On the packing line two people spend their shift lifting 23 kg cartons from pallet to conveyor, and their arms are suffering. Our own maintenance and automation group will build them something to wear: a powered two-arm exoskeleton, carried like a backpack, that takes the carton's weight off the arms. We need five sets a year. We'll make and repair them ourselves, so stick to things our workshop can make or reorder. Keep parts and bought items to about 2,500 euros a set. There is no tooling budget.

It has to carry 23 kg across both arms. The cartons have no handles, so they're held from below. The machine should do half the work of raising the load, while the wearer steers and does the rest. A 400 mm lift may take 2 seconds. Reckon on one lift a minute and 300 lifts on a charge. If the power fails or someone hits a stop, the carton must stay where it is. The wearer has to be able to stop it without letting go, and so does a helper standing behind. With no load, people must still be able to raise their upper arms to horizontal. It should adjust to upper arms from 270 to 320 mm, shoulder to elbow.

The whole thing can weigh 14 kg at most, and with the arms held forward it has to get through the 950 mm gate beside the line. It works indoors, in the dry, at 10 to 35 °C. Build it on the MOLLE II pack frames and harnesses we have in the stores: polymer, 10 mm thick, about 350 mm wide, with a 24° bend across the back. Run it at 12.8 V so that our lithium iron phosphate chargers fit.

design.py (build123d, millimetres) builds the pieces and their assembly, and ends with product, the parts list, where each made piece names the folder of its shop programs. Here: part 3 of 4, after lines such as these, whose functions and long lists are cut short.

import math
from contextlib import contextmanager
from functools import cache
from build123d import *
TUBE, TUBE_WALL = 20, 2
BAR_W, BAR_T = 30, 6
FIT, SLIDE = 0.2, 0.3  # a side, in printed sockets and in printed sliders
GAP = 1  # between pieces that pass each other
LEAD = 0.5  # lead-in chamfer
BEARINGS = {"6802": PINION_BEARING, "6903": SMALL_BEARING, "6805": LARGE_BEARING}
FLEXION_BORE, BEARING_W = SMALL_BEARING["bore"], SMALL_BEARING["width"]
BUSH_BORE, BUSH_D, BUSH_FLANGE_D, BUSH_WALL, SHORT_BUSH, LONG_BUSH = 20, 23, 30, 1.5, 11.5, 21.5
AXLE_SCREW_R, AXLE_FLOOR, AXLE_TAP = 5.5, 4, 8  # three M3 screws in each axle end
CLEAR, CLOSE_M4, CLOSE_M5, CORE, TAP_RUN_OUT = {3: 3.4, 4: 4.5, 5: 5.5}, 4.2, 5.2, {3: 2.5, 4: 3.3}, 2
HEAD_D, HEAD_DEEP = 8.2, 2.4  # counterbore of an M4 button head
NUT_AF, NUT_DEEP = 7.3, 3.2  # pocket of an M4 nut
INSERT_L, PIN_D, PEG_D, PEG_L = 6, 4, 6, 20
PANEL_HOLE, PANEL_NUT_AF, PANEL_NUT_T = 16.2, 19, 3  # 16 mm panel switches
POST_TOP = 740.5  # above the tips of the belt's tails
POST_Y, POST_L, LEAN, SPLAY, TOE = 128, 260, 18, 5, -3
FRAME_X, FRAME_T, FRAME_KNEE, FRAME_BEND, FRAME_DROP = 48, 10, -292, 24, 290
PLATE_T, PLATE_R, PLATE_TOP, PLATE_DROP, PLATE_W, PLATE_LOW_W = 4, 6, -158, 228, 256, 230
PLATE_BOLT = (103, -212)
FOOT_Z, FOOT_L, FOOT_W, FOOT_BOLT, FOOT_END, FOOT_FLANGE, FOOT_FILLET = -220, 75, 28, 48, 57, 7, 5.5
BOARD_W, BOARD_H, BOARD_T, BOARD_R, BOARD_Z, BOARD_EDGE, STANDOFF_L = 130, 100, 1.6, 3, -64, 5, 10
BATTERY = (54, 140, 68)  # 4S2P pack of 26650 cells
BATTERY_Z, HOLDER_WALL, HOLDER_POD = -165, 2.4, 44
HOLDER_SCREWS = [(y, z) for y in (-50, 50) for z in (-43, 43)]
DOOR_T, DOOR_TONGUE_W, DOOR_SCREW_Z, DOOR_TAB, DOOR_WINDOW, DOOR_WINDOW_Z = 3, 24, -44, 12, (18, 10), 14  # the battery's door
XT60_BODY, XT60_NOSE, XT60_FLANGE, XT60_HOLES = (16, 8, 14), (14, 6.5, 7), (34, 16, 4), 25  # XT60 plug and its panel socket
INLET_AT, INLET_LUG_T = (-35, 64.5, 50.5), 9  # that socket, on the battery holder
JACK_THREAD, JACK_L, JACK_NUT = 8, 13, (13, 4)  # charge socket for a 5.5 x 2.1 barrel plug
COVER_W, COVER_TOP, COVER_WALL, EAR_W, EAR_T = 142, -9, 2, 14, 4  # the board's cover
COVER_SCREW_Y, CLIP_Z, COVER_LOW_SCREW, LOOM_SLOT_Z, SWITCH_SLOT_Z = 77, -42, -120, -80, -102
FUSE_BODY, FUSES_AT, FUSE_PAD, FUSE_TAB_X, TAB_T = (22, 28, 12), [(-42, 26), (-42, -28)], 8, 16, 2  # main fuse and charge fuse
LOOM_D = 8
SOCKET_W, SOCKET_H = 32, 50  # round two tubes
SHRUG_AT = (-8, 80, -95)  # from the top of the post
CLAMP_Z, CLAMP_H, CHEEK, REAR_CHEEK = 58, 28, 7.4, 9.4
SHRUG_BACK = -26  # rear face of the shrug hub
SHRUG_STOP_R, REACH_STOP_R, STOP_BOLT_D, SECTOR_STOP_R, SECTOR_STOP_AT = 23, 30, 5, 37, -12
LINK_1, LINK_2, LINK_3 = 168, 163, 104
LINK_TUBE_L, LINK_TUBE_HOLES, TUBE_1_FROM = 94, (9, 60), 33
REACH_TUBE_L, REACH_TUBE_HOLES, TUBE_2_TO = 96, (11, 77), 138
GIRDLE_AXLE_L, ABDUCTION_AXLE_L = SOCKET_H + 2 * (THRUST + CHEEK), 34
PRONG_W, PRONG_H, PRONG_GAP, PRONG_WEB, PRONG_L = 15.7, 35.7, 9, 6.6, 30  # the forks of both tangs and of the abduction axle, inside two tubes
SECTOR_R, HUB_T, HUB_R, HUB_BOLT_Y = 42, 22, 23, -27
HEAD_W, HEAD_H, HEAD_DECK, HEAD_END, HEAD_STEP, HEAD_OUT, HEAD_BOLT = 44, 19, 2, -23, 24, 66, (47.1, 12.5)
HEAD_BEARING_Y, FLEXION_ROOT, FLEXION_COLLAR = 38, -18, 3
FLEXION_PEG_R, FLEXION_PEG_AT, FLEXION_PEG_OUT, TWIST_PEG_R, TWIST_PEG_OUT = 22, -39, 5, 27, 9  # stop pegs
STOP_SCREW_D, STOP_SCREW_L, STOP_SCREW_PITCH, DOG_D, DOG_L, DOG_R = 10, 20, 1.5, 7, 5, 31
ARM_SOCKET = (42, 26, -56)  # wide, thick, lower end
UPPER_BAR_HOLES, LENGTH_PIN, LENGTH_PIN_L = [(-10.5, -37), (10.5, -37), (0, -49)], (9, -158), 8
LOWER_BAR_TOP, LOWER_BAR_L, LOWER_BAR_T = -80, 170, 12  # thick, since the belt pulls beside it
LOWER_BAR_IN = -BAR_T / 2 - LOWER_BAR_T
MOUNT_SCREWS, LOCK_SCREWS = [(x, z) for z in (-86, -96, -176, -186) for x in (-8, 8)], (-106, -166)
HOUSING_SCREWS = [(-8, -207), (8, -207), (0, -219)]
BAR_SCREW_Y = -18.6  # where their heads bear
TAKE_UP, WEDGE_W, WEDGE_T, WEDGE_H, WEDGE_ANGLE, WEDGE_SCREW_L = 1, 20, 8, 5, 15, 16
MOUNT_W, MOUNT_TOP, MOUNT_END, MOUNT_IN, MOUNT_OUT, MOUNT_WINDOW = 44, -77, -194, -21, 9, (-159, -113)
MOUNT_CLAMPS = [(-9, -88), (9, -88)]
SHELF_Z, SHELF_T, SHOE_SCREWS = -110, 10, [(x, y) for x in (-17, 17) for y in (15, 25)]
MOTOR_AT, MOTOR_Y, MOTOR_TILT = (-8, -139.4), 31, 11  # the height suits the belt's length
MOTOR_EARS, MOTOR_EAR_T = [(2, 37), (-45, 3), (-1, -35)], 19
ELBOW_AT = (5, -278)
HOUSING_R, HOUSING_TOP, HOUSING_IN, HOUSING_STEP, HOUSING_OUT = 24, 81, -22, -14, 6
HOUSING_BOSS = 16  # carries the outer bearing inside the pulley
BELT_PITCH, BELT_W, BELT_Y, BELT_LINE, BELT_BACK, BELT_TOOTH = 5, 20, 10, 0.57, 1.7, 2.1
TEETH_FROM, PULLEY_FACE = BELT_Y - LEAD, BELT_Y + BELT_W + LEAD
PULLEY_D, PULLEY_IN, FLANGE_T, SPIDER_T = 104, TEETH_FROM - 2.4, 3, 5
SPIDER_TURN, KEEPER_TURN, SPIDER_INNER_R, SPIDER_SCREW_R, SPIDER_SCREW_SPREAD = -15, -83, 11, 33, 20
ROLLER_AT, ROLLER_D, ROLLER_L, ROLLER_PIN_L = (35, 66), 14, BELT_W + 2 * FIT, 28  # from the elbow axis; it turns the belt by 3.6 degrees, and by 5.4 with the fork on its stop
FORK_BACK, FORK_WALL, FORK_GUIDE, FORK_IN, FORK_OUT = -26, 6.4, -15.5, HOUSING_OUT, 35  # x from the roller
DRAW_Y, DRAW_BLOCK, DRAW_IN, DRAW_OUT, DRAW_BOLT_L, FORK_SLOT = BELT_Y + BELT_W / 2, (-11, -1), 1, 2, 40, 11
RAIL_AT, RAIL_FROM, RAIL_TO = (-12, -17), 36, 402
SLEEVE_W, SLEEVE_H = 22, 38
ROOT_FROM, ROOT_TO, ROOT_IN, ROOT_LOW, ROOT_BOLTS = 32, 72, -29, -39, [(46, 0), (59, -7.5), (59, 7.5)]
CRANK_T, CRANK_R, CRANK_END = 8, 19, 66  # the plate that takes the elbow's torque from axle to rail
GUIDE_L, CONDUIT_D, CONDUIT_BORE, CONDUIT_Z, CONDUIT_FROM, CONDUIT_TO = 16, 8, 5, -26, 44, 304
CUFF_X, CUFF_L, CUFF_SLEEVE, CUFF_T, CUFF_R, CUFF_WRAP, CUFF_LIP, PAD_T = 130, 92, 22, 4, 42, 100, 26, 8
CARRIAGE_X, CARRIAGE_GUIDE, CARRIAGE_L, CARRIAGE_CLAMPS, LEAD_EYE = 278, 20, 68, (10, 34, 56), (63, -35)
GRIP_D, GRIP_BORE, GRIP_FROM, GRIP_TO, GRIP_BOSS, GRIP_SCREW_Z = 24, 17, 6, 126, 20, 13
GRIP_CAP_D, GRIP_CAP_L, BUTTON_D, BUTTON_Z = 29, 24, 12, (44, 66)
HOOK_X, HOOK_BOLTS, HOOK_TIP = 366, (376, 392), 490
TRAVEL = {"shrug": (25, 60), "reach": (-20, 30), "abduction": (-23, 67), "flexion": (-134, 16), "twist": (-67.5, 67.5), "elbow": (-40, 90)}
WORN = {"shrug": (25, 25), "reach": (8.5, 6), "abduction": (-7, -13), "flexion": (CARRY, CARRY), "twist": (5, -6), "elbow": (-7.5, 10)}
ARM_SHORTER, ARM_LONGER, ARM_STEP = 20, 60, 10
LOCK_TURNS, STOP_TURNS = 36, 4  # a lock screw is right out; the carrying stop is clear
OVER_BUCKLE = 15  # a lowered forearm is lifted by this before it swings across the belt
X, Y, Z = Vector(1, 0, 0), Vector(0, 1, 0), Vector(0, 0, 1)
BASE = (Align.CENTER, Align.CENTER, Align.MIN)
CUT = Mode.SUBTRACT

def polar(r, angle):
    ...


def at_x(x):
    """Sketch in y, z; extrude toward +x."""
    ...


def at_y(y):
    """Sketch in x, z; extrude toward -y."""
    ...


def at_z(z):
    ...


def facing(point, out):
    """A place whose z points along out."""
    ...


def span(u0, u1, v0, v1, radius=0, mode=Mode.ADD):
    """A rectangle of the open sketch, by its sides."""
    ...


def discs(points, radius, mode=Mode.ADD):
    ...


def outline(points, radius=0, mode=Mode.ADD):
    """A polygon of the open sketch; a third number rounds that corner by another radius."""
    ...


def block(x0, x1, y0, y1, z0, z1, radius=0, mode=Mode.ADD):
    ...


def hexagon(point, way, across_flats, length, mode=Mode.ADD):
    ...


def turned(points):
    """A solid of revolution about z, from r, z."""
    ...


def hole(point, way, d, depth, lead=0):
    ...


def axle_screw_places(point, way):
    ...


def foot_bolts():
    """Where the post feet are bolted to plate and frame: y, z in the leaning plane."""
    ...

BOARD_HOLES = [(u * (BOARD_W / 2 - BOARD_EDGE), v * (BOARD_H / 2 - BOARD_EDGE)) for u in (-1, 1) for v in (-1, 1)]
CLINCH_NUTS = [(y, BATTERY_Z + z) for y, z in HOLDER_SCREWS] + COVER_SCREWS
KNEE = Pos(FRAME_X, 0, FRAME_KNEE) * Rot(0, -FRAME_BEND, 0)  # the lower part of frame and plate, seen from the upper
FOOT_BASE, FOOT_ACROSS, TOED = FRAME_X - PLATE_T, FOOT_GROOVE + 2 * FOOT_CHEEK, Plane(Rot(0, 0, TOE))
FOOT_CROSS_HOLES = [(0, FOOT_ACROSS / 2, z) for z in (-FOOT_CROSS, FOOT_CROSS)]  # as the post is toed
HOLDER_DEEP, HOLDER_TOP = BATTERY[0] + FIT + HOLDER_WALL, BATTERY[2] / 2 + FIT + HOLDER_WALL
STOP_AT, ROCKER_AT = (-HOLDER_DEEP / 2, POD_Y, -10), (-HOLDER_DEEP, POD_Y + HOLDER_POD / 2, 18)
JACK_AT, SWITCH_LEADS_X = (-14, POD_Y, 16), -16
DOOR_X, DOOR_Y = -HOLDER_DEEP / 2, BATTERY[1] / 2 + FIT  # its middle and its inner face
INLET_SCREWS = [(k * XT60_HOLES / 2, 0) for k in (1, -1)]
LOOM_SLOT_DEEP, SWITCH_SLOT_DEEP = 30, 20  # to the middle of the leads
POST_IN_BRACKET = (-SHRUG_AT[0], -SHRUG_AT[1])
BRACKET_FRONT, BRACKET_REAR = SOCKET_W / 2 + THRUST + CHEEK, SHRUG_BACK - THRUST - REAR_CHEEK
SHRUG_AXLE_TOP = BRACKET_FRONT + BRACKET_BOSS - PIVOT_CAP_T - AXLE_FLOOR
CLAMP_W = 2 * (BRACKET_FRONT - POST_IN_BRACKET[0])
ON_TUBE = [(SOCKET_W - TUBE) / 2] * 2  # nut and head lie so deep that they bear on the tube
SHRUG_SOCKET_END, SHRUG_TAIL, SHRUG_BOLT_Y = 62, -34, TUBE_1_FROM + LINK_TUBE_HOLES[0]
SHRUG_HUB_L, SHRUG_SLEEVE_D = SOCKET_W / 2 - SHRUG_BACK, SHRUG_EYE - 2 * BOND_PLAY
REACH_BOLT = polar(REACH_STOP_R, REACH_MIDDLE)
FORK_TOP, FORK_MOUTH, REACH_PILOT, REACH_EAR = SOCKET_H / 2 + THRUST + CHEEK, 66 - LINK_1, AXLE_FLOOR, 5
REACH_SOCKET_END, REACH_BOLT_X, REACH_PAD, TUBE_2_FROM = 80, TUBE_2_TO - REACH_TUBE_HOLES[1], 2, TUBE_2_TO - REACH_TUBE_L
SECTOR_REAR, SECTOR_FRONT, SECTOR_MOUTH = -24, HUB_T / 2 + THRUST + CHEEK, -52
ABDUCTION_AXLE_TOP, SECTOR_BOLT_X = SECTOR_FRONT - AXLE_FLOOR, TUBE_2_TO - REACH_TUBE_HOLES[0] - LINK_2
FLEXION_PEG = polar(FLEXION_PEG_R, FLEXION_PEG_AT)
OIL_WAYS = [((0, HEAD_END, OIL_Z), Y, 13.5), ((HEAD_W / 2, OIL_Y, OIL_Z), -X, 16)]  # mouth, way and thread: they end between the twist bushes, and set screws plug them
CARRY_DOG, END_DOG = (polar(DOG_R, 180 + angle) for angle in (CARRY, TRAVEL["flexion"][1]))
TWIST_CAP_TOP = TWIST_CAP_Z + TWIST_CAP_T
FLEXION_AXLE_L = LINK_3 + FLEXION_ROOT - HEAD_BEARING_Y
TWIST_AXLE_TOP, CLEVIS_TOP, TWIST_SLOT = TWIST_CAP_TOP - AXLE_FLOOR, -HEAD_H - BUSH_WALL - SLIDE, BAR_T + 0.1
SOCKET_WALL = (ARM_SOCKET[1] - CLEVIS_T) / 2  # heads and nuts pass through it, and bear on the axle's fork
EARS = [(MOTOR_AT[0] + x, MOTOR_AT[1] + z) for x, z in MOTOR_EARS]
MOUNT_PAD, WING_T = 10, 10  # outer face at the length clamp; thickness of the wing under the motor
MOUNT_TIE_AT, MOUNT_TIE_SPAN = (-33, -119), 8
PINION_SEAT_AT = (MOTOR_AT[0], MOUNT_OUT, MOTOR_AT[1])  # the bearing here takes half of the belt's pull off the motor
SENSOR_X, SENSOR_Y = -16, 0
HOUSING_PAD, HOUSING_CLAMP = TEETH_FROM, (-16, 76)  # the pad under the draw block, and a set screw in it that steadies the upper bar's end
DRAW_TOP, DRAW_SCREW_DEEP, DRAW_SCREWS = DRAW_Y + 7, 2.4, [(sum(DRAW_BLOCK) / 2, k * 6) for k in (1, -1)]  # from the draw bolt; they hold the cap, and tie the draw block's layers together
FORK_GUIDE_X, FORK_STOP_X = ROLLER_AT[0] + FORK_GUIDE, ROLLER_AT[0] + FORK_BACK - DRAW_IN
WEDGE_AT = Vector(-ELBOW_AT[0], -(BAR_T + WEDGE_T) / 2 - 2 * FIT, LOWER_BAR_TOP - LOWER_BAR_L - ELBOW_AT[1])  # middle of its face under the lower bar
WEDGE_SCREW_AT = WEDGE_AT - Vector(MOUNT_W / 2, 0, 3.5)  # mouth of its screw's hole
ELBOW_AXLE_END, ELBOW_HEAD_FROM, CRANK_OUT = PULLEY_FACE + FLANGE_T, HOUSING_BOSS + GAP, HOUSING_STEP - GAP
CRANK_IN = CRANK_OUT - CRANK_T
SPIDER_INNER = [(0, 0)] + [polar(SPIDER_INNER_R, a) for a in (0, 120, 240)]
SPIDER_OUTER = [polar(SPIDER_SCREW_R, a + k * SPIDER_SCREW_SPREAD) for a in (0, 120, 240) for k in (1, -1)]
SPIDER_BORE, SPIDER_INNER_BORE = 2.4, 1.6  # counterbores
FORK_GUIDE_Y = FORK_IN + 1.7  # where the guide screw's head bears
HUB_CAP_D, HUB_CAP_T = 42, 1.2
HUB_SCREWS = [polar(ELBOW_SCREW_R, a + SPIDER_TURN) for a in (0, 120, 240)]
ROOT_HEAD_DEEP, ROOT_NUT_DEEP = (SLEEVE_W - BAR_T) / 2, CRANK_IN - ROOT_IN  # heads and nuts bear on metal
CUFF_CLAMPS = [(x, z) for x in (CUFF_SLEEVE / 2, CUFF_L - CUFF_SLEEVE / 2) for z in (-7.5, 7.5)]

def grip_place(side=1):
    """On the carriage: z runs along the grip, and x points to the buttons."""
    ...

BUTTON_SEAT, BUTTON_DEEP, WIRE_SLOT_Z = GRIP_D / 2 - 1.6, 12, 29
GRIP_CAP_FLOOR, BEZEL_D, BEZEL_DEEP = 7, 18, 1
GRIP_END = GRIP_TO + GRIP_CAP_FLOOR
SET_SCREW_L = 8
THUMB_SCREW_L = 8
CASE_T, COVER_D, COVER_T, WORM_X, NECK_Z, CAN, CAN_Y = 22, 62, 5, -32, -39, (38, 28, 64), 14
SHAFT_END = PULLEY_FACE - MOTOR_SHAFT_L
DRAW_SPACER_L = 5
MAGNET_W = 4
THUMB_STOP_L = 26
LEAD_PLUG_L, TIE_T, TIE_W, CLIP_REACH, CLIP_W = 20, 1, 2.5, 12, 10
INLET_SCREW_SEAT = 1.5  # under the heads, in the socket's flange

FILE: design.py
@cache
def make_battery_socket():
    """From the underside of its flange."""
    wide, high, thick = XT60_FLANGE
    with BuildPart() as socket:
        with BuildSketch():
            RectangleRounded(wide, high, 3)
            discs(INLET_SCREWS, CLEAR[3] / 2, CUT)
        extrude(amount=thick)
        with Locations((0, 0, -INLET_LUG_T)):
            Box(*XT60_BODY[:2], INLET_LUG_T, align=BASE)
        with Locations((0, 0, thick - XT60_NOSE[2])):
            Box(*XT60_NOSE, align=BASE, mode=CUT)
        for x, y in INLET_SCREWS:
            hole((x, y, INLET_SCREW_SEAT), Z, 6, thick)
    return socket.part


@cache
def make_battery_plug():
    with BuildPart() as plug:
        Box(*XT60_BODY, align=BASE)
        fillet(plug.edges().filter_by(Axis.Z), 1)
        with Locations((0, 0, -XT60_NOSE[2])):
            Box(*XT60_NOSE, align=BASE)
        chamfer(plug.edges().group_by(Axis.Z)[0], LEAD)
    return plug.part


@cache
def make_charge_socket():
    with BuildPart() as socket:
        turned([(0, -JACK_L), (3.25, -JACK_L), (3.25, -8), (JACK_THREAD / 2, -8), (JACK_THREAD / 2, 0), (5, 0), (5, 2), (2.85, 2), (2.85, -9), (1, -9), (1, 1), (0, 1)])
    return socket.part


@cache
def make_socket_nut():
    with BuildPart() as nut:
        hexagon((0, 0, 0), Z, *JACK_NUT)
        hole((0, 0, 0), Z, JACK_THREAD, JACK_NUT[1])
    return nut.part


@cache
def make_stop_button():
    with BuildPart() as button:
        turned([(0, -26), (8, -26), (8, 0), (10, 0), (10, 5), (6, 5), (6, 11), (15, 11), (15, 20, 5), (0, 20)])
    return button.part


@cache
def make_panel_nut():
    with BuildPart() as nut:
        hexagon((0, 0, 0), Z, PANEL_NUT_AF, PANEL_NUT_T)
        hole((0, 0, 0), Z, 16, PANEL_NUT_T)
    return nut.part


@cache
def make_main_switch():
    with BuildPart() as switch:
        block(-9.5, 9.5, -6.35, 6.35, -11, 0)
        block(-3.9, 3.9, -2.4, 2.4, -17.1, -11)
        block(-10.5, 10.5, -7.5, 7.5, 0, 2)
        with BuildSketch(at_y(5)):
            outline([(-8.3, 2), (8.3, 2), (8.3, 5), (0, 3)])
        extrude(amount=10)
    return switch.part


# ---------------------------------------------------------------- Bought: pack frame and harness

LEANING = Rot(0, LEAN, 0)
WEB_W, WEB_T, PAD_THICK, BELT_Z, CHEST_Z = 25, 3, 14, -528, -172
# Each row: a point, the direction away from the wearer, the width. x from the top of the posts.
STRAP = [((16, 50, -170), (-1, 0, 0.3), 80), ((38, 62, -105), (-1, 0, 0.45), 78), ((78, 80, -48), (-0.6, 0.15, 1), 76), ((135, 90, -24), (0, 0.35, 1), 72), ((184, 90, -62), (1, 0.3, 0.8), 72),
         ((212, 88, -125), (1, 0.25, 0.25), 72), ((223, 90, -190), (1, 0.25, 0), 70), ((223, 98, -250), (1, 0.35, 0), 62), ((214, 108, -305), (1, 0.5, -0.1), 44)]
LOWER_WEB = [((218, 104, -285), (1, 0.45, 0), WEB_W), ((205, 119, -340), (1, 0.7, -0.3), WEB_W), ((165, 145, -395), (0.5, 1, 0), WEB_W), ((95, 165, -430), (0, 1, 0), WEB_W), ((16, 163, -440), (0, 1, 0), WEB_W)]
HORN_Y = 146
LIFTER = [((55, 145, -72), (0, 0.2, 1), WEB_W), ((88, 130, -44), (0, 0.3, 1), WEB_W), ((112, 114, -28), (0, 0.35, 1), WEB_W), ((142, 104, -30), (0, 0.35, 1), WEB_W)]
LIFTER_TAIL = [((53, 148, -78), (0, 0.2, 1), WEB_W), ((112, 148, -64), (0, 0.4, 1), WEB_W), ((162, 141, -80), (0.6, 0.5, 1), WEB_W), ((203, 134, -130), (1, 0.5, 0.4), WEB_W),
               ((230, 126, -205), (1, 0.5, 0.2), WEB_W), ((250, 116, -290), (1, 0.5, 0.2), WEB_W), ((264, 112, -340), (1, 0.5, 0.2), WEB_W)]
CHEST_STRAP = [((x, y, CHEST_Z), (1, 0, 0), WEB_W) for x, y in ((222, 120), (231.5, 90), (240, 50), (244, 0))]
HIP_PAD = [((x, y, BELT_Z), (x - 120, y, 0), high) for x, y, high in ((215, 100, 70), (178, 148, 96), (125, 167, 110), (74, 158, 118), (36, 126, 124), (15, 68, 130), (10, 0, 130))]
HIP_WEB = [((x, y, BELT_Z), (1, 0, 0), 50) for x, y in ((203, 118), (229, 66), (240, 0))]
HIP_TAIL = [((x, y, z), (1, 0.1, 0), 38) for x, y, z in ((230, 50, -512), (243, 50, -560), (259, 49, -640), (268, 47, -740))]


def mirrored(rows):
    return [((x, -y, z), (u, -v, w), width) for (x, y, z), (u, v, w), width in rows]


def both_sides(rows):
    return rows + mirrored(rows)[-2::-1]


def stations(rows, count):
    """Evenly spaced places along a band, with z along it and y away from the wearer, and its width there."""
    path = Edge.make_spline([row[0] for row in rows])
    for k in range(count + 1):
        point, along, at = path @ (k / count), path % (k / count), k / count * (len(rows) - 1)
        a, b = rows[min(int(at), len(rows) - 2):][:2]
        share = at - min(int(at), len(rows) - 2)
        out = Vector(a[1]).normalized() * (1 - share) + Vector(b[1]).normalized() * share
        yield Plane(point, x_dir=out.cross(along), z_dir=along), a[2] + (b[2] - a[2]) * share


def band(places, thick, lift=0, width=None):
    sections = []
    for plane, wide in places:
        with BuildSketch(plane) as section:
            with Locations((0, lift)):
                RectangleRounded(width or wide, thick, 0.45 * thick if thick > WEB_T else 0.5)
        sections.append(section.sketch.face())
    loft(sections)


STRAP_STEPS, CROSS_WEB_AT, STRAP_T, CROSS_BAR_TOP = 20, 12, 1.5, -230


@cache
def make_pack_frame():
    """In the leaning plane of the posts."""
    flat, curl, sweep_angle, top = 130, 45, 58, -32
    with BuildPart() as frame:
        with BuildLine(Plane.XZ) as spine:
            end = (KNEE * Pos(0, 0, -FRAME_DROP)).position
            FilletPolyline((FRAME_X, top), (FRAME_X, FRAME_KNEE), (end.X, end.Z), radius=60)
        with BuildSketch(at_z(top)):
            with BuildLine():
                tips = []
                for inset in (0, FRAME_T):
                    Line((FRAME_X + inset, -flat), (FRAME_X + inset, flat))
                    for side in (1, -1):
                        bend = CenterArc((FRAME_X + curl, side * flat), curl - inset, 180, -side * sweep_angle)
                        tips.append(Line(bend @ 1, bend @ 1 + Vector(polar(18, side * (90 - sweep_angle)))) @ 1)
                Line(tips[0], tips[2])
                Line(tips[1], tips[3])
            make_face()
        sweep(path=spine.wire())
        with BuildSketch(at_x(0)):
            outline([(-150, 0), (-128, -46, 30), (-62, -98, 70), (62, -98, 70), (128, -46, 30), (150, 0)])
            for side in (1, -1):
                outline([(side * 200, 0), (side * 200, -150), (side * 172, -84, 40), (side * 162, -36, 14), (side * 134, -36, 10), (side * 120, -30), (side * 120, 0)][::-side])
                span(side * 45 - 37, side * 45 + 37, -262, -130, 16)
                with Locations(*[(side * 146, z) for z in range(-106, -270, -38)]):
                    SlotOverall(29, 15, rotation=90)
                with Locations(*[(side * 112, z) for z in (-120, -205, -238)]):
                    SlotOverall(27, 6, rotation=90)
            discs(foot_bolts(), CLEAR[5] / 2)
        extrude(amount=140, mode=CUT)
        with BuildSketch(Plane(KNEE * at_x(-5).location)):
            span(-82, 82, CROSS_BAR_TOP, -28, 16)
            for side in (1, -1):
                with Locations(*[(side * 146, z) for z in range(-42, -250, -38)]):
                    SlotOverall(29, 15, rotation=90)
                with Locations(*[(side * y, z) for y in (98, 116) for z in range(-42, -190, -38)]):
                    SlotOverall(27, 6, rotation=90)
                outline([(side * 200, -230), (side * 172, -FRAME_DROP + 4, 30), (side * 120, -FRAME_DROP - 2), (side * 200, -FRAME_DROP - 2)][::side])
                discs([(side * PLATE_BOLT[0], PLATE_BOLT[1])], CLEAR[5] / 2)
        extrude(amount=70, mode=CUT)
    return frame.part


@cache
def make_shoulder_harness():
    with BuildPart() as harness:
        with BuildSketch(Plane(LEANING * at_x(FRAME_X + FRAME_T).location)):
            outline([(-97, -126), (-97, -175), (-40, -262), (40, -262), (97, -175), (97, -126)], 12)
        extrude(amount=21)
        with BuildSketch(Plane(LEANING * at_z(PLATE_TOP + 1).location)):  # webbing round the frame's spine
            span(FRAME_X - 2, FRAME_X + FRAME_T + 2, -10, 10, 2)
            span(FRAME_X, FRAME_X + FRAME_T, -8, 8, mode=CUT)
        extrude(amount=11)
        for hand in (list, mirrored):
            strap = list(stations(hand(STRAP), STRAP_STEPS))
            band(strap, PAD_THICK)
            band(strap[4:-1], WEB_T, PAD_THICK / 2 + 0.5, WEB_W)
            with BuildSketch(strap[CROSS_WEB_AT][0]):  # a loop of webbing across the strap
                span(-WEB_W + 2, WEB_W - 2, 0, PAD_THICK / 2 + WEB_T + 0.5, 1.5)
            extrude(amount=WEB_W / 2, both=True)
            for rows in (LOWER_WEB, LIFTER, LIFTER_TAIL):
                band(stations(hand(rows), 10), WEB_T)
            with BuildSketch(Plane(LEANING * at_y(HORN_Y * (1 if hand is list else -1)).location)):  # the lifter's loop round the frame's horn
                span(FRAME_X - 2, FRAME_X + 33, -97, -33, 3)
                span(FRAME_X + 1, FRAME_X + 18, -94, -36, mode=CUT)
            extrude(amount=5, both=True)
        band(stations(both_sides(CHEST_STRAP), 12), WEB_T)
    return harness.part


@cache
def make_hip_belt():
    with BuildPart() as belt:
        with BuildSketch(Plane(LEANING * KNEE * at_x(FRAME_T + STRAP_T).location)):
            span(-90, 90, -284, -186, 14)
        extrude(amount=18)
        band(stations(both_sides(HIP_PAD), 24), 18)
        band(stations(both_sides(HIP_WEB), 10), WEB_T)
        for hand in (list, mirrored):
            band(stations(hand(HIP_TAIL), 8), WEB_T)
    return belt.part


@cache
def make_belt_strap():
    """Webbing, drawn tight round the frame's cross bar."""
    with BuildPart() as strap:
        with BuildSketch(at_y(WEB_W)):
            span(-STRAP_T, FRAME_T + STRAP_T, -FRAME_DROP - STRAP_T, CROSS_BAR_TOP + STRAP_T, STRAP_T)
            span(0, FRAME_T, -FRAME_DROP, CROSS_BAR_TOP, mode=CUT)
        extrude(amount=2 * WEB_W)
    return strap.part


@cache
def make_ladder_lock():
    """Lies on webbing that runs along x."""
    with BuildPart() as lock:
        with BuildSketch():
            RectangleRounded(28, WEB_W + 9, 4)
            with GridLocations(11, 1, 2, 1):
                RectangleRounded(7, WEB_W + 1, 1.5, mode=CUT)
        extrude(amount=5)
    return lock.part


@cache
def make_buckle(web):
    """A side-release buckle, closed, on webbing that runs along x."""
    long, wide = 1.4 * web + 22, web + 8
    with BuildPart() as buckle:
        with BuildSketch():
            RectangleRounded(long, wide, 4)
            with GridLocations(long - 12, 1, 2, 1):
                RectangleRounded(4, web + 1, 1.5, mode=CUT)
            with GridLocations(1, wide + 4, 1, 2):
                SlotOverall(0.6 * web + 2, 10, mode=CUT)
        extrude(amount=8)
        chamfer(buckle.faces().sort_by(Axis.Z)[-1].outer_wire().edges(), 1)
        block(0.3 * web + 2, 0.3 * web + 3, -wide, wide, 6.5, 8, mode=CUT)
    return buckle.part


# ---------------------------------------------------------------- Putting it together

# Every machine screw that has no lock nut gets a medium, plastic-safe thread lock
# Tangs, sleeves, tubes and their shells are bonded with structural epoxy, which fills their play, and are bolted before it sets

places, bodies, joins, joints, stops, groups, steps = {}, {"pack": []}, [], [], [], [], [[]]

class Link:
    """A body and a frame on it. Points and directions are given as on the left arm."""

    def __init__(self, body, frame, side=1):
        self.body, self.frame, self.side = body, frame, side
        self.hand = "left" if side > 0 else "right"

    def moved(self, x=0, y=0, z=0, turn=(0, 0, 0), body=None):
        s = self.side
        return Link(f"{self.hand} {body}" if body else self.body, self.frame * Pos(x, s * y, z) * Rot(s * turn[0], turn[1], s * turn[2]), s)

    def point(self, p):
        x, y, z = Vector(p)
        return (self.frame * Pos(x, self.side * y, z)).position

    def way(self, v):
        return self.point(v) - self.frame.position

    def name(self, piece, place):
        places.setdefault(piece, []).append(place)
        copy = f"{piece}-{len(places[piece])}"
        bodies.setdefault(self.body, []).append(copy)
        return copy

    def at(self, piece, point, out, across=None):
        """A copy whose z points along out, and its x along across."""
        across = across or Plane(facing(point, out)).x_dir
        return self.name(piece, Location(Plane(self.point(point), x_dir=self.way(across), z_dir=self.way(out))))

    def step(self, copies, way, travel):
        steps[-1].append({"put": copies, "from": list(self.way(way)), "travel": travel} if steps[-1] else {"put": copies})
        return copies

    def put(self, piece, way=Z, travel=40, over=None):
        """A copy that lies as the frame does; over: the axis that turns it over for the right side."""
        turn = Rot(*(over * 180)) if over and self.side < 0 else Rot()
        return self.step([self.name(piece, self.frame * turn)], way, travel)[0]

    def stand(self, piece, point, out, travel, way=None, across=None):
        return self.step([self.at(piece, point, out, across)], way or out, travel)[0]

    def screws(self, piece, points, out, travel):
        return self.step([self.at(piece, p, out) for p in points], out, travel)

    def steer(self, copy, *moves):
        """A copy or group that comes in round a corner; moves: from its place outward."""
        steps[-1].append({"put": [copy], "path": [list(self.way(move)) for move in moves]})
        return copy

    def bring(self, group, way, travel):
        self.step([f"@{self.hand} {group}"], way, travel)

    @contextmanager
    def aside(self, group):
        steps.append([])
        yield
        groups.append({"group": f"{self.hand} {group}", "steps": steps.pop()})

    def cross_bolts(self, piece, points, out, through, nut_deep=NUT_DEEP, head_deep=HEAD_DEEP):
        bolts = self.screws(piece, [Vector(p) - out * head_deep for p in points], out, through + 2)
        self.screws("Nut M4", [Vector(p) - out * (through - nut_deep) for p in points], -out, 8)
        return bolts

    def tube_bolts(self, point, out, *sunk):
        self.cross_bolts("Button screw M4x25" if sunk else "Button screw M4x30", [Vector(point) + Z * z for z in (-TUBE / 2, TUBE / 2)], out, SOCKET_W, *sunk)

    def inserts(self, host, points, out, d=4):
        joins.extend([insert, host, "press"] for insert in self.screws(f"Insert M{d}", points, out, INSERT_L + 1))

    def set_screws(self, points, out):
        """points: where their tips lie."""
        return self.screws("Set screw M4x8", [Vector(p) + out * SET_SCREW_L for p in points], out, SET_SCREW_L + 2)

    def bearing(self, other, point, out, size, travel):
        """point: the middle of its outer face. The outer ring is on this body, the inner ring on the other."""
        foot = Vector(point) - out * BEARINGS[size]["width"]
        outer = self.at(f"Outer ring {size}", foot, out)
        inner = Link(other, self.frame, self.side).at(f"Inner ring {size}", foot, out)
        return self.step([outer, inner], out, travel)

    def bushes(self, piece, host, point, way, length):
        for mouth, out in ((point, -way), (Vector(point) + way * length, way)):
            joins.append([self.stand(piece, mouth, out, LONG_BUSH + 1), host, "press"])

    def axle_screws(self, point, out):
        self.screws("Countersunk screw M3x10", axle_screw_places(point, -out), out, 12)

    def joint(self, name, on, kind, axis, travel, ends=(), **more):
        """axis: as on the left arm; ends: the two copies that meet at each end of the travel."""
        turned_over = self.side < 0 and kind == "hinge"
        joints.append({"name": f"{self.hand} {name}", "type": kind, "on": on.body, "moves": self.body, "at": list(self.frame.position), "axis": list(self.way(axis) * (-1 if turned_over else 1)), **more})
        if travel:
            joints[-1]["range"] = list(travel)
        stops.extend({"joint": f"{self.hand} {name}", "at": at, "between": list(pair)} for at, pair in zip(travel, ends))

    def worn(self, name):
        return WORN[name][self.side < 0]

    def free_axis(self, name, on, axis, ends, **first):
        """The wearer's arm moves it; it has no motor, spring or clamp. Shrug and flexion rest on their stops. first: what must move before it."""
        keeps = {"holds_by": "posed" if name in ("reach", "abduction") else "hand"}
        if name in ("reach", "flexion", "twist") and self.worn("elbow") > 0:
            first["elbow"] = OVER_BUCKLE
        if first:
            keeps["after"] = {f"{self.hand} {other}".replace("_", " "): value for other, value in first.items()}
        self.joint(name, on, "hinge", axis, [a - self.worn(name) for a in TRAVEL[name]], ends, **keeps)

    def lead(self, point, way):
        """A place that a cable passes, and its direction there."""
        return [self.body, list(self.point(point)), list(self.way(way).normalized())]


def join(how, host, *copies):
    joins.extend([copy, host, how] for copy in copies)


TORSO = Pos(0, 0, POST_TOP) * Rot(0, 0, 180)
PACK = Link("pack", TORSO * LEANING)
LOWER = Link("pack", PACK.frame * KNEE)
BOARD = Link("pack", LOWER.frame * Location(Plane((-STANDOFF_L, 0, BOARD_Z), x_dir=-Y, z_dir=-X)))
HOLDER = LOWER.moved(-PLATE_T, 0, BATTERY_Z)
COVER, INLET = LOWER.moved(-PLATE_T), HOLDER.moved(*INLET_AT, turn=(-90, 0, 0))
FUSE, CHARGE_FUSE = (HOLDER.moved(x, y, HOLDER_TOP + FUSE_PAD) for x, y in FUSES_AT)


def frame_bolts(link, piece, points, head, face):
    link.screws("Washer M5", [(head, y, z) for y, z in points], -X, 3)
    link.screws(piece, [(head - 1, y, z) for y, z in points], -X, 32)
    link.screws("Washer M5", [(face, y, z) for y, z in points], X, 14)
    link.screws("Lock nut M5", [(face + 1, y, z) for y, z in points], X, 14)


POST_TIE_Z, LINK_TIE_X = -112, 98


def foot_link(side):
    return Link("pack", PACK.frame, side).moved(y=POST_Y, turn=(-SPLAY, 0, 0)).moved(z=FOOT_Z)


def build_back():
    PACK.put("Pack frame")
    with PACK.aside("plate"):
        plate = PACK.put("Back plate")
        join("press", plate, *LOWER.step([LOWER.at("Standoff M3", (0, y, BOARD_Z + z), -X) for y, z in BOARD_HOLES], X, STANDOFF_L + 1))
        join("press", plate, *LOWER.screws("Clinch nut M4", [(0, y, z) for y, z in CLINCH_NUTS], X, 4))
    PACK.bring("plate", -X, 30)
    frame_bolts(LOWER, "Cap screw M5x25", [(s * PLATE_BOLT[0], PLATE_BOLT[1]) for s in (1, -1)], -PLATE_T, FRAME_T)
    for side in (1, -1):
        foot_link(side).put("Post foot", -X, 20, over=X)
        frame_bolts(PACK, "Cap screw M5x30", [p for p in foot_bolts() if p[0] * side > 0], FOOT_BASE - FOOT_FLANGE, FRAME_X + FRAME_T)
    BOARD.put("Controller board", Z, 20)
    BOARD.screws("Button screw M3x8", [(x, y, BOARD_T) for x, y in BOARD_HOLES], Z, 10)
    with PACK.aside("battery holder"):
        holder = HOLDER.put("Battery holder")
        HOLDER.inserts(holder, [(DOOR_X, DOOR_Y, DOOR_SCREW_Z)], Y)
        HOLDER.stand("Stop button", STOP_AT, -Y, 28)
        HOLDER.steer(HOLDER.at("Panel nut", Vector(STOP_AT) + Y * HOLDER_WALL, Y), Y * 26, X * 42)
        HOLDER.stand("Charge socket", JACK_AT, -Y, JACK_L + 2)
        HOLDER.steer(HOLDER.at("Socket nut", Vector(JACK_AT) + Y * HOLDER_WALL, Y), Y * JACK_L, X * 24)
        join("snap", holder, HOLDER.stand("Main switch", ROCKER_AT, -X, 19))
        INLET.put("Battery socket", Z, 22)
        INLET.screws("Tapping screw 2.9x9.5", [(x, y, INLET_SCREW_SEAT) for x, y in INLET_SCREWS], Z, 22)
        for piece, fuse in (("Fuse holder", FUSE), ("Charge fuse", CHARGE_FUSE)):
            fuse.put(piece, Z, 15)
            fuse.stand("Tapping screw 2.9x9.5", (FUSE_TAB_X, 0, TAB_T), Z, 22)
    HOLDER.bring("battery holder", -X, 20)
    HOLDER.screws("Button screw M4x10", [(-EAR_T, y, z) for y, z in HOLDER_SCREWS], -X, 12)
    COVER.put("Board cover", -X, HOLDER_DEEP + 2)
    for side in (1, -1):
        ears = Link("pack", COVER.frame, side).moved(-EAR_T, COVER_SCREW_Y)
        ears.stand("Loom clip", (0, 0, CLIP_Z), -X, 12, across=Y)
        ears.stand("Button screw M4x12", (-TAB_T, 0, CLIP_Z), -X, 14)
        ears.stand("Button screw M4x10", (0, 0, COVER_LOW_SCREW), -X, 12)


def fit_battery():
    """Last of all, and by hand."""
    HOLDER.put("Battery", Y, BATTERY[1] + 10)
    HOLDER.steer(HOLDER.name("Battery door", HOLDER.frame), -Z * (HOLDER_WALL + GAP), Y * 12)
    HOLDER.stand("Thumb screw", (DOOR_X, DOOR_Y + DOOR_T, DOOR_SCREW_Z), Y, THUMB_SCREW_L + 2)
    INLET.moved(z=XT60_FLANGE[2]).put("Battery plug", Z, 14)


def build_shoulder(side):
    foot = foot_link(side).moved(turn=(0, 0, TOE))
    post = foot.moved(z=-FOOT_Z)
    pivot = post.moved(*SHRUG_AT)
    one = pivot.moved(turn=(post.worn("shrug"), 0, 0), body="shrug link")
    knuckle = one.moved(y=LINK_1)
    two = knuckle.moved(turn=(0, 0, post.worn("reach")), body="reach link")
    sector = two.moved(x=LINK_2)
    three = sector.moved(turn=(post.worn("abduction"), 0, 0), body="abduction hub")
    head = three.moved(turn=(0, post.worn("flexion"), 0), body="head").moved(y=-LINK_3)
    hand, half, (px, py) = post.hand, SOCKET_W / 2, POST_IN_BRACKET

    with one.aside("shrug hub"):
        tang = one.put("Shrug tang", over=Z)
        tubes = [one.stand("Link tube", (0, TUBE_1_FROM, z), -Y, PRONG_L + 2, Y) for z in (-TUBE / 2, TUBE / 2)]
        hub = one.put(f"Shrug hub {hand}", -Y, SHRUG_SOCKET_END + TUBE + 2)
        sleeve_copy = one.stand("Shrug sleeve", (SHRUG_BACK, 0, 0), X, SHRUG_HUB_L + 2)
        one.tube_bolts((half, SHRUG_BOLT_Y, 0), X, *ON_TUBE)
        join("glue", tang, *tubes, hub, sleeve_copy)
        join("glue", sleeve_copy, hub)
        one.bushes("Long bush", sleeve_copy, (SHRUG_BACK, 0, 0), X, SHRUG_HUB_L)
    with post.aside("shoulder"):
        upright = post.put("Post")
        bracket = pivot.put("Shoulder bracket", Z, 170, over=X)
        pivot.cross_bolts("Button screw M4x30", [(BRACKET_FRONT, py, k * CLAMP_Z) for k in (1, -1)], X, CLAMP_W, NUT_DEEP + CLAMP_W - SOCKET_W)
        pivot.inserts(bracket, [(px, py - CLAMP_W / 2, k * (CLAMP_Z + 6)) for k in (1, -1)], -Y)
        pivot.set_screws([(px, py - TUBE / 2, k * (CLAMP_Z + 6)) for k in (1, -1)], -Y)
        one.bring("shrug hub", Y, 90)
        pivot.stand("Girdle axle", (SHRUG_AXLE_TOP, 0, 0), X, GIRDLE_AXLE_L + 2, -X)
        pivot.axle_screws((SHRUG_AXLE_TOP + AXLE_FLOOR, 0, 0), X)
        join("glue", bracket, pivot.stand("Pivot cap", (SHRUG_AXLE_TOP + AXLE_FLOOR, 0, 0), X, 9))
        stop = pivot.stand("Stop bolt M5x70", (BRACKET_FRONT, SHRUG_STOP_R, 0), X, 72)
        pivot.stand("Lock nut M5", (BRACKET_REAR, SHRUG_STOP_R, 0), -X, 12)
        fork = knuckle.put(f"Reach fork {hand}", Y, 64)
        one.tube_bolts((half, TUBE_1_FROM + LINK_TUBE_HOLES[1], 0), X)
        join("glue", fork, *tubes)
    post.bring("shoulder", Z, FOOT_L + 4)
    foot.screws("Cap screw M5x35", FOOT_CROSS_HOLES, Y, 37)
    foot.screws("Lock nut M5", [(x, -y, z) for x, y, z in FOOT_CROSS_HOLES], -Y, 12)
    one.free_axis("shrug", pivot, X, [(tang, stop), (hub, stop)])

    with two.aside("reach hub"):
        tang = two.put("Reach tang")
        tubes = [two.stand("Reach tube", (TUBE_2_TO, 0, z), X, PRONG_L + 2) for z in (-TUBE / 2, TUBE / 2)]
        hub = two.put("Reach hub", Z, SOCKET_H)
        join("glue", tang, *tubes, hub, two.put("Reach hub floor", -Z, 8))
        Link(two.body, two.frame).tube_bolts((REACH_BOLT_X, half, 0), Y, *ON_TUBE)
        two.bushes("Long bush", tang, (0, 0, -SOCKET_H / 2), Z, SOCKET_H)
        two.inserts(hub, [(REACH_BOLT_X, 0, SOCKET_H / 2 + REACH_PAD)], Z)
        two.set_screws([(REACH_BOLT_X, 0, TUBE)], Z)
    two.bring("reach hub", X, 62)
    knuckle.stand("Girdle axle", (0, 0, FORK_TOP), Z, GIRDLE_AXLE_L + 2, -Z)
    knuckle.axle_screws((0, 0, FORK_TOP + REACH_PILOT), Z)
    join("glue", fork, knuckle.stand("Reach cap", (0, 0, FORK_TOP), Z, 8))
    stop = knuckle.stand("Stop bolt M5x80", (*REACH_BOLT, FORK_TOP + REACH_EAR), Z, 82)
    knuckle.stand("Lock nut M5", (*REACH_BOLT, -FORK_TOP), -Z, 10)
    two.free_axis("reach", one, Z, [(tang, stop)] * 2)

    with three.aside("abduction hub"):
        hub = three.put(f"Abduction hub {hand}")
        three.bushes("Short bush", hub, (-HUB_T / 2, 0, 0), X, HUB_T)
    with sector.aside("sector fork"):
        fork = sector.put(f"Sector fork {hand}")
        three.bring("abduction hub", -Y, 72)
        sector.stand("Abduction axle", (ABDUCTION_AXLE_TOP, 0, 0), X, 70, -X)
        sector.axle_screws((SECTOR_FRONT, 0, 0), X)
        stop = sector.stand("Stop bolt M3x50", (SECTOR_FRONT, *polar(SECTOR_STOP_R, SECTOR_STOP_AT)), X, 52)
        sector.stand("Lock nut M3", (SECTOR_REAR, *polar(SECTOR_STOP_R, SECTOR_STOP_AT)), -X, 8)
    sector.bring("sector fork", X, PRONG_L + 2)
    sector.tube_bolts((SECTOR_BOLT_X, half, 0), Y)
    three.free_axis("abduction", two, X, [(hub, stop), (hub, fork)])

    stub = Link(three.body, three.frame, side).moved(y=-LINK_3)
    with stub.aside("flexion axle"):
        pin = stub.stand("Flexion axle", (0, HEAD_BEARING_Y, 0), -Y, 0)
        pairs = [head.bearing(three.body, (0, HEAD_BEARING_Y + BEARING_W, 0), Y, "6903", FLEXION_AXLE_L + 1)]
        stub.stand("Flexion sleeve", (0, HEAD_BEARING_Y + BEARING_W, 0), Y, FLEXION_AXLE_L)
        pairs.append(head.bearing(three.body, (0, HEAD_OUT, 0), Y, "6903", 30))
        join("glue", pin, *[inner for outer, inner in pairs])
    dogs = [(x, HEAD_OUT + DOG_L - STOP_SCREW_L, z) for x, z in (CARRY_DOG, END_DOG)]
    carrying = head.moved(*dogs[0], body="carrying stop")
    with head.aside("head"):
        block_copy = head.put(f"Head block {hand}")
        head.bushes("Short bush", block_copy, (0, 0, HEAD_DECK), -Z, HEAD_DECK + HEAD_H)
        flexion_peg = head.stand("Stop peg", (FLEXION_PEG[0], HEAD_OUT + FLEXION_PEG_OUT - PEG_L, FLEXION_PEG[1]), Y, PEG_L)
        twist_peg = head.stand("Stop peg", (0, TWIST_PEG_R, PEG_L - TWIST_PEG_OUT - HEAD_H), -Z, PEG_L)
        for mouth, way, thread in OIL_WAYS:
            head.set_screws([Vector(mouth) + way * (SET_SCREW_L + 1)], -way)
        carrying_stop = carrying.stand("Stop screw", (0, 0, 0), -Y, STOP_SCREW_L + 4)
        end_stop = head.stand("Stop screw", dogs[1], -Y, STOP_SCREW_L + 4)
        head.bring("flexion axle", Y, 34)
        head.stand("Button screw M4x40", (HEAD_W / 2 - HEAD_DEEP, *HEAD_BOLT), X, HEAD_W)
        join("press", block_copy, flexion_peg, twist_peg)
        join("glue", block_copy, *[outer for outer, inner in pairs])
    head.bring("head", -Y, 24)
    three.stand("Button screw M4x25", (0, HUB_BOLT_Y, HUB_R - HEAD_DEEP), Z, 30)
    carrying.joint("carrying stop", head, "screw", -Y, (0, 12 * 360), pitch=STOP_SCREW_PITCH, comes_out=True)
    head.free_axis("flexion", three, Y, [(flexion_peg, hub), (end_stop, hub)], carrying_stop=STOP_TURNS * 360)
    ties = [(post.at("Post tie", (0, 0, POST_TIE_Z), Z, -X), upright), (two.at("Link tie", (LINK_TIE_X, 0, 0), X, Y), tubes[0])]
    return dict(ties=ties, post=post, knuckle=knuckle, two=two, sector=sector, head=head), twist_peg


def build_upper_arm(head, twist_peg):
    arm = head.moved(turn=(0, 0, head.worn("twist")), body="upper arm")
    drive = arm.moved(body="drive")
    hand = arm.hand
    with arm.aside("arm socket"):
        socket = arm.put("Arm socket", over=Z)
        arm.stand("Twist axle", (0, 0, TWIST_AXLE_TOP), Z, 38)
        bar = arm.put("Upper bar", -Z, 28)
        arm.cross_bolts("Button screw M4x20", [(x, ARM_SOCKET[1] / 2, z) for x, z in UPPER_BAR_HOLES], Y, ARM_SOCKET[1], SOCKET_WALL, SOCKET_WALL)
    arm.bring("arm socket", -Z, 36)
    arm.put("Twist cap", Z, 8)
    arm.axle_screws((0, 0, TWIST_CAP_TOP), Z)
    arm.free_axis("twist", head, Z, [(socket, twist_peg)] * 2)

    elbow = drive.moved(ELBOW_AT[0], 0, ELBOW_AT[1])
    with drive.aside("belt shoe"):
        shoe = drive.moved(y=BELT_Y + BELT_W / 2).put("Belt shoe")
        drive.inserts(shoe, [(x, y, SHELF_Z) for x, y in SHOE_SCREWS], Z, d=3)
    with drive.aside("elbow housing"):
        housing = elbow.put(f"Elbow housing {hand}")
        elbow.inserts(housing, [WEDGE_SCREW_AT], -X)
        elbow.moved(*WEDGE_AT).put("Belt wedge", Z, 64)
        elbow.stand("Set screw M4x16", WEDGE_SCREW_AT + X * ((MOUNT_W - WEDGE_W) / 2 - WEDGE_SCREW_L), -X, WEDGE_SCREW_L)
    with drive.aside("motor mount"):
        mount = drive.put(f"Motor mount {hand}")
        drive.inserts(mount, [(x, MOTOR_Y, z) for x, z in EARS], Y)
        drive.inserts(mount, [(x, MOUNT_PAD, z) for x, z in MOUNT_CLAMPS], Y)
        drive.bring("belt shoe", Y, 22)
        drive.screws("Cap screw M3x16", [(x, y, SHELF_Z + SHELF_T) for x, y in SHOE_SCREWS], Z, 36)
        drive.moved(y=LOWER_BAR_IN + LOWER_BAR_T / 2).put("Lower bar", -Z, 116)
        drive.screws("Button screw M4x12", [(x, BAR_SCREW_Y, z) for x, z in MOUNT_SCREWS], -Y, 16)
        drive.bring("elbow housing", -Z, 56)
        drive.screws("Button screw M4x12", [(x, BAR_SCREW_Y, z) for x, z in HOUSING_SCREWS], -Y, 20)
        elbow.inserts(housing, [(FORK_GUIDE_X, HOUSING_OUT, ROLLER_AT[1])], Y, d=3)
        elbow.inserts(housing, [(HOUSING_CLAMP[0], HOUSING_PAD, HOUSING_CLAMP[1])], Y)
        sensor = elbow.moved(SENSOR_X, SENSOR_Y).put("Angle sensor", -X, 22)
        join("glue", housing, sensor)
    drive.bring("motor mount", -Z, 158)
    pin = arm.stand("Dowel 4x8", (LENGTH_PIN[0], -BAR_T / 2, LENGTH_PIN[1]), Y, 14)
    join("press", bar, pin)
    # Two lock screws bolt the bars to each other at every length, so the mount carries none of the arm's moment; the set screws take up its play.
    locks = {"upper lock": LOCK_SCREWS[0], "lower lock": LOCK_SCREWS[1]}
    for name, z in locks.items():
        lock = drive.moved(0, LOWER_BAR_IN, z, body=name)
        lock.stand("Button screw M4x18", (0, 0, 0), -Y, 26)
        lock.joint(name, arm, "screw", -Y, (0, LOCK_TURNS * 360), pitch=0.7, comes_out=True)
    clamps = drive.set_screws([(x, BAR_T / 2, z) for x, z in MOUNT_CLAMPS], Y)
    elbow.set_screws([(HOUSING_CLAMP[0], BAR_T / 2, HOUSING_CLAMP[1])], Y)
    drive.joint("arm length", arm, "slide", -Z, (-ARM_SHORTER, ARM_LONGER), [(pin, mount)] * 2, holds_by=[clamps[0], bar], after={f"{hand} {name}": LOCK_TURNS * 360 for name in locks})
    tie = drive.at("Mount tie", (MOUNT_TIE_AT[0], MOUNT_OUT - WING_T / 2, MOUNT_TIE_AT[1]), Z, -Y)
    return drive, elbow, housing, mount, tie


def build_elbow(drive, elbow, housing, mount):
    fore = elbow.moved(turn=(0, elbow.worn("elbow"), 0), body="forearm")
    wheel = fore.moved(turn=(0, -SPIDER_TURN, 0))
    rotor = drive.moved(MOTOR_AT[0], 0, MOTOR_AT[1], body="motor shaft")
    fork = elbow.moved(ROLLER_AT[0], 0, ROLLER_AT[1])
    roller = fork.moved(body="roller")
    motor = drive.moved(MOTOR_AT[0], MOTOR_Y, MOTOR_AT[1])
    hand = fore.hand

    pairs = [elbow.bearing(fore.body, (0, HOUSING_BOSS, 0), Y, "6805", 16)]
    pin = wheel.stand("Elbow axle", (0, 0, 0), Y, 42)
    join("glue", pin, fore.stand("Ring magnet", (0, SENSOR_Y + MAGNET_W / 2, 0), -Y, 28))
    pairs.append(elbow.bearing(fore.body, (0, HOUSING_STEP, 0), -Y, "6805", 18))
    for outer, inner in pairs:
        join("press", housing, outer)
        join("glue", pin, inner)
    fore.stand("Elbow spacer", (0, HOUSING_STEP, 0), -Y, 11)
    with fore.aside("forearm hub"):
        hub = fore.put(f"Forearm hub {hand}")
        fore.moved(y=CRANK_IN + CRANK_T / 2).put("Forearm plate", -Z, 56)
        rail = fore.moved(0, *RAIL_AT)
        bar = rail.put("Rail", X, 38)
        rail.cross_bolts("Button screw M4x20", [(x, SLEEVE_W / 2, z) for x, z in ROOT_BOLTS], Y, RAIL_AT[0] + SLEEVE_W / 2 - ROOT_IN, ROOT_NUT_DEEP, ROOT_HEAD_DEEP)
    fore.bring("forearm hub", -Y, 24)
    fore.screws("Countersunk screw M4x12", [(x, ROOT_IN + HUB_CAP_T, z) for x, z in HUB_SCREWS], -Y, 15)
    join("glue", hub, fore.stand("Hub cap", (0, ROOT_IN + HUB_CAP_T, 0), -Y, 4))
    pulley = wheel.stand("Elbow pulley", (0, 0, 0), Y, 28)

    outer, inner = drive.bearing(rotor.body, PINION_SEAT_AT, Y, "6802", 28)
    pinion = rotor.stand("Pinion", (0, 0, 0), Y, 28)
    join("press", mount, outer)
    join("glue", pinion, inner)

    draw = elbow.moved(z=ROLLER_AT[1])
    with fork.aside("draw bolt"):  # locked in the fork's nut; the nut behind the spacer draws it
        fork.stand("Draw bolt", (FORK_BACK + FORK_WALL + LEAD - DRAW_BOLT_L, DRAW_Y, 0), -X, 0)
        draw.stand("Nut M4", (DRAW_BLOCK[0] - DRAW_SPACER_L, DRAW_Y, 0), -X, DRAW_BOLT_L, X)
        draw.stand("Draw spacer", (DRAW_BLOCK[0], DRAW_Y, 0), -X, DRAW_BOLT_L, X)
    with fork.aside("belt"):
        yoke = fork.put("Tensioner fork", over=X)
        fork.stand("Nut M4", (FORK_BACK + FORK_WALL - NUT_DEEP, DRAW_Y, 0), X, 34)
        belt = drive.steer(drive.name("Belt", drive.moved(y=DRAW_Y).frame), X * 26, Y * 30)
        fork.steer(f"@{hand} draw bolt", -X * (FORK_WALL + GAP), Y * 22)
        roller.stand("Tensioner roller", (0, DRAW_Y - ROLLER_L / 2, 0), Y, 18, X)
        join("press", yoke, fork.stand("Roller pin", (0, FORK_IN + 0.5, 0), Y, ROLLER_PIN_L + 2))
    # With the wedge backed off, the belt goes on with 2 of slack. The wedge then tensions it, and the housing's three screws are drawn tight.
    fork.bring("belt", Y, 32)
    draw.put("Draw cap", Y, 12, over=X)
    draw.screws("Tapping screw 2.9x19", [(x, DRAW_TOP - DRAW_SCREW_DEEP, z) for x, z in DRAW_SCREWS], Y, 23)
    fork.stand("Button screw M3x8", (FORK_GUIDE, FORK_GUIDE_Y, 0), Y, 36)  # a guide: backed off a quarter turn, so that the fork slides; drawn tight

    worm = motor.moved(turn=(0, MOTOR_TILT, 0))
    case, shaft = motor.name(f"Motor case {hand}", motor.frame), rotor.at(f"Motor shaft {hand}", (0, SHAFT_END, 0), Y)
    motor.step([case, shaft, motor.at(f"Motor cover {hand}", (0, CASE_T, 0), Y), worm.at(f"Motor can {hand}", (WORM_X, CAN_Y, NECK_Z), -Z)], Y, 24)
    motor.screws("Pan screw M4x25", [(x, MOTOR_EAR_T, z) for x, z in MOTOR_EARS], Y, 28)
    wheel.stand("Pulley flange", (0, PULLEY_FACE, 0), Y, 6)
    fore.moved(turn=(0, -KEEPER_TURN, 0)).stand("Belt keeper", (0, PULLEY_FACE, 0), Y, 20)
    wheel.stand("Spider", (0, ELBOW_AXLE_END, 0), Y, 8)
    wheel.screws("Button screw M3x10", [(x, ELBOW_AXLE_END + SPIDER_T - SPIDER_INNER_BORE, z) for x, z in SPIDER_INNER], Y, 14)
    wheel.screws("Tapping screw 2.9x16", [(x, ELBOW_AXLE_END + SPIDER_T - SPIDER_BORE, z) for x, z in SPIDER_OUTER], Y, 18)

    fore.joint("elbow", drive, "hinge", -Y, [fore.worn("elbow") - a for a in TRAVEL["elbow"][::-1]])
    rotor.joint("motor", drive, "hinge", -Y, ())
    roller.joint("roller", drive, "hinge", Y, ())
    couple = {"follows": f"{hand} motor", "drive": f"{hand} elbow", "between": [pinion, pulley], "belt": belt}
    return fore, rail, bar, dict(worm=worm, couple=couple, motor=[case, shaft])


LEAD_PLUGS, PLUG_WAY = [(-38, -12, 50), (-33, -3, 52), (-44, -3, 50)], Vector(-0.3, -0.1, -1).normalized()  # under the grip: their ends toward the switches


def build_forearm(fore, rail, bar):
    cuff, carriage = rail.moved(x=CUFF_X, body="cuff"), rail.moved(x=CARRIAGE_X, body="grip")
    grip = Link(carriage.body, carriage.frame * grip_place(fore.side), fore.side)
    hand, face = fore.hand, SLEEVE_W / 2

    rear = rail.moved(x=ROOT_TO + GUIDE_L / 2)
    guide = rear.put("Conduit guide", X, RAIL_TO - ROOT_TO + 2, over=Z)
    rear.inserts(guide, [(0, face, 0)], Y)
    rear.set_screws([(0, BAR_T / 2, 0)], Y)
    join("glue", guide, rail.stand("Conduit", (CONDUIT_FROM, 0, CONDUIT_Z), X, 42))
    with cuff.aside("cuff"):
        shell = cuff.put(f"Cuff {hand}")
        cuff.inserts(shell, [(x, face, z) for x, z in CUFF_CLAMPS], Y)
        join("glue", shell, cuff.put(f"Cuff pad {hand}", Z - Y, 60))
    cuff.bring("cuff", X, RAIL_TO - CUFF_X + 2)
    cuff_clamps = cuff.set_screws([(x, BAR_T / 2, z) for x, z in CUFF_CLAMPS], Y)
    with grip.aside("grip cap"):
        end_cap = grip.stand("Grip cap", (0, 0, GRIP_END - GRIP_CAP_L), Z, 0)
        grip.stand("Panel nut", (0, 0, GRIP_TO + FIT), Z, GRIP_CAP_L, -Z)
        grip.stand("Thumb stop", (0, 0, GRIP_END - BEZEL_DEEP), Z, THUMB_STOP_L + 2)
    with carriage.aside("grip"):
        slider = carriage.put(f"Grip carriage {hand}")
        carriage.inserts(slider, [(x, face, 0) for x in CARRIAGE_CLAMPS], Y)
        handle = grip.put("Grip", Z, GRIP_BOSS)
        grip.stand("Tapping screw 2.9x9.5", (-GRIP_D / 2 - 3.5, 0, GRIP_SCREW_Z), -X, 12)
        for colour, z in zip(("Red", "Green"), BUTTON_Z):
            body, cap = (grip.at(f"{colour} button{part}", (BUTTON_SEAT, 0, z), X) for part in ("", " cap"))
            grip.step([body, cap], X, 15)
            join("glue", handle, body)
        grip.bring("grip cap", Z, THUMB_STOP_L + 2)
        join("glue", handle, end_cap)
    carriage.bring("grip", X, RAIL_TO - CARRIAGE_X + 2)
    grip_clamps = carriage.set_screws([(x, BAR_T / 2, 0) for x in CARRIAGE_CLAMPS], Y)
    hook = rail.put("Hook", X, 38)
    Link(rail.body, rail.frame).cross_bolts("Button screw M4x20", [(x, face, 0) for x in HOOK_BOLTS], Y, SLEEVE_W)

    behind, between, ahead = CUFF_X - ROOT_TO - GUIDE_L, CARRIAGE_X - CUFF_X - CUFF_L, HOOK_X - CARRIAGE_X - CARRIAGE_L
    cuff.joint("cuff setting", fore, "slide", X, (-behind, between), [(shell, guide), (shell, slider)], holds_by=[cuff_clamps[0], bar])
    carriage.joint("grip setting", fore, "slide", X, (-between - behind, ahead), [(slider, shell), (slider, hook)], holds_by=[grip_clamps[1], bar], after={f"{hand} cuff setting": -behind})
    for point in LEAD_PLUGS:
        grip.stand("Lead plug", point, PLUG_WAY, 20, -X)
    return dict(rail=rail, carriage=carriage, grip=grip, hook=hook)

def build_harness():
    torso = Link("pack", TORSO)
    worn = [torso.name(piece, TORSO) for piece in ("Shoulder harness", "Hip belt")]
    straps = [LOWER.name("Belt strap", LOWER.frame * Pos(0, y, 0)) for y in (-38, 38)]
    join("tie", "Pack frame-1", worn[0], *straps)
    buckles = [torso.at("Buckle 25", Vector(CHEST_STRAP[-1][0]) + X * (WEB_T / 2 - 0.3), X)]
    for side in (1, -1):
        half, strap = Link("pack", TORSO, side), [plane for plane, wide in stations(STRAP, STRAP_STEPS)]
        on_strap = strap[17]
        buckles.append(half.at("Buckle 25", on_strap.origin + on_strap.y_dir * (PAD_THICK / 2 + 1.7), on_strap.y_dir, on_strap.z_dir))
        on_chest = list(stations(both_sides(CHEST_STRAP), 8))[1][0]
        buckles.append(half.at("Ladder lock", on_chest.origin + on_chest.y_dir * (WEB_T / 2 - 0.3), on_chest.y_dir, Z))
        on_lifter = list(stations(LIFTER, 10))[4][0]
        buckles.append(half.at("Ladder lock", on_lifter.origin + on_lifter.y_dir * (WEB_T / 2 - 0.3), on_lifter.y_dir, on_lifter.z_dir))
    clasp = torso.at("Buckle 50", Vector(HIP_WEB[-1][0]) + X * (WEB_T / 2 - 0.3), X)
    steps[-1].extend({"put": [copy], "in_place": "threaded"} for copy in straps + worn)  # their webbing is threaded through the frame and buckled
    for buckle in [*buckles, clasp]:
        piece, number = buckle.rsplit("-", 1)
        steps[-1].append({"put": [buckle], "from": list(Plane(places[piece][int(number) - 1]).z_dir), "travel": 12})


# ---------------------------------------------------------------- Wiring

PLUG_HIGH, WIRE_D, LEAD_D, BUTTON_WIRE_D = 12, 3, 2.5, 1.2
RED_WIRE, BLACK_WIRE = "red plastic", "black plastic"


def cable(d, finish, *through):
    return {"d": d, "finish": finish, "through": list(through)}


def from_board(x, y):
    return BOARD.lead((x, y, BOARD_T + PLUG_HIGH), Z)


def loom(arm, u, v):
    """One of the four leads from inside the board's cover to the tie on the motor mount; u and v are its place in the bundle."""
    post, knuckle, two, sector, drive = (arm[name] for name in ("post", "knuckle", "two", "sector", "drive"))
    beside, cover = TUBE / 2 + LOOM_D / 2, Link("pack", COVER.frame, drive.side)
    clip = Vector(-EAR_T - TIE_T - LOOM_D / 2, COVER_SCREW_Y + CLIP_REACH, CLIP_Z)
    rows = [(cover, (-LOOM_SLOT_DEEP + 2, COVER_W / 2, LOOM_SLOT_Z), (0.5, 1, 0), X), (cover, clip - Z * 18, Z, X), (cover, clip + Z * 8, Z, X)]
    rows += [(post, (-16, -26, -286), (-0.5, 0.3, 1), X), (post, (-26, -6, -232), Z, X), (post, (-24, 0, -156), Z, X), (post, (-beside, 0, POST_TIE_Z), Z, X),
             (post, (-34, 16, -74), (-1, 1.2, 1), X), (post, (-58, 66, -50), (0, 1, 0.7), X), (knuckle, (-42, -52, 46), Y, X), (knuckle, (-29, 14, 20), (0.7, 1, -0.4), X),
             (two, (16, 38, 4), (1, 0, -0.15), -Y), (two, (70, 25, 2), (1, -0.3, 0), -Y), (two, (LINK_TIE_X, beside, 0), (1, 0, -0.3), -Y), (sector, (-48, 26, -20), (0.6, 0.3, -1), -Y),
             (sector, (-42, 12, -58), (0, -1, -0.8), Z - Y)]
    # The loop behind the upper arm is long enough for abduction, flexion and twist together, at the longest setting.
    x, y, z = MOUNT_TIE_AT[0], MOUNT_OUT - WING_T - LOOM_D / 2, MOUNT_TIE_AT[1]
    loop = [((-66, 45, -92), (-0.15, -1, -0.45)), ((-72, -22, -104), (0, -1, 0.2)), ((-64, -50, -72), (0.4, 0, 1)), ((-46, -24, -56), (0.5, 1, -0.3)), ((x, y, z + 16), (0, 0, -1)), ((x, y, z - 3), (0, 0, -1))]
    rows += [(drive, point, way, Vector(way).cross(X)) for point, way in loop]
    through = []
    for link, point, way, across in rows:
        up = Vector(way).cross(across).normalized()
        through.append(link.lead(Vector(point) + up * u + up.cross(Vector(way).normalized()) * v, way))
    return through
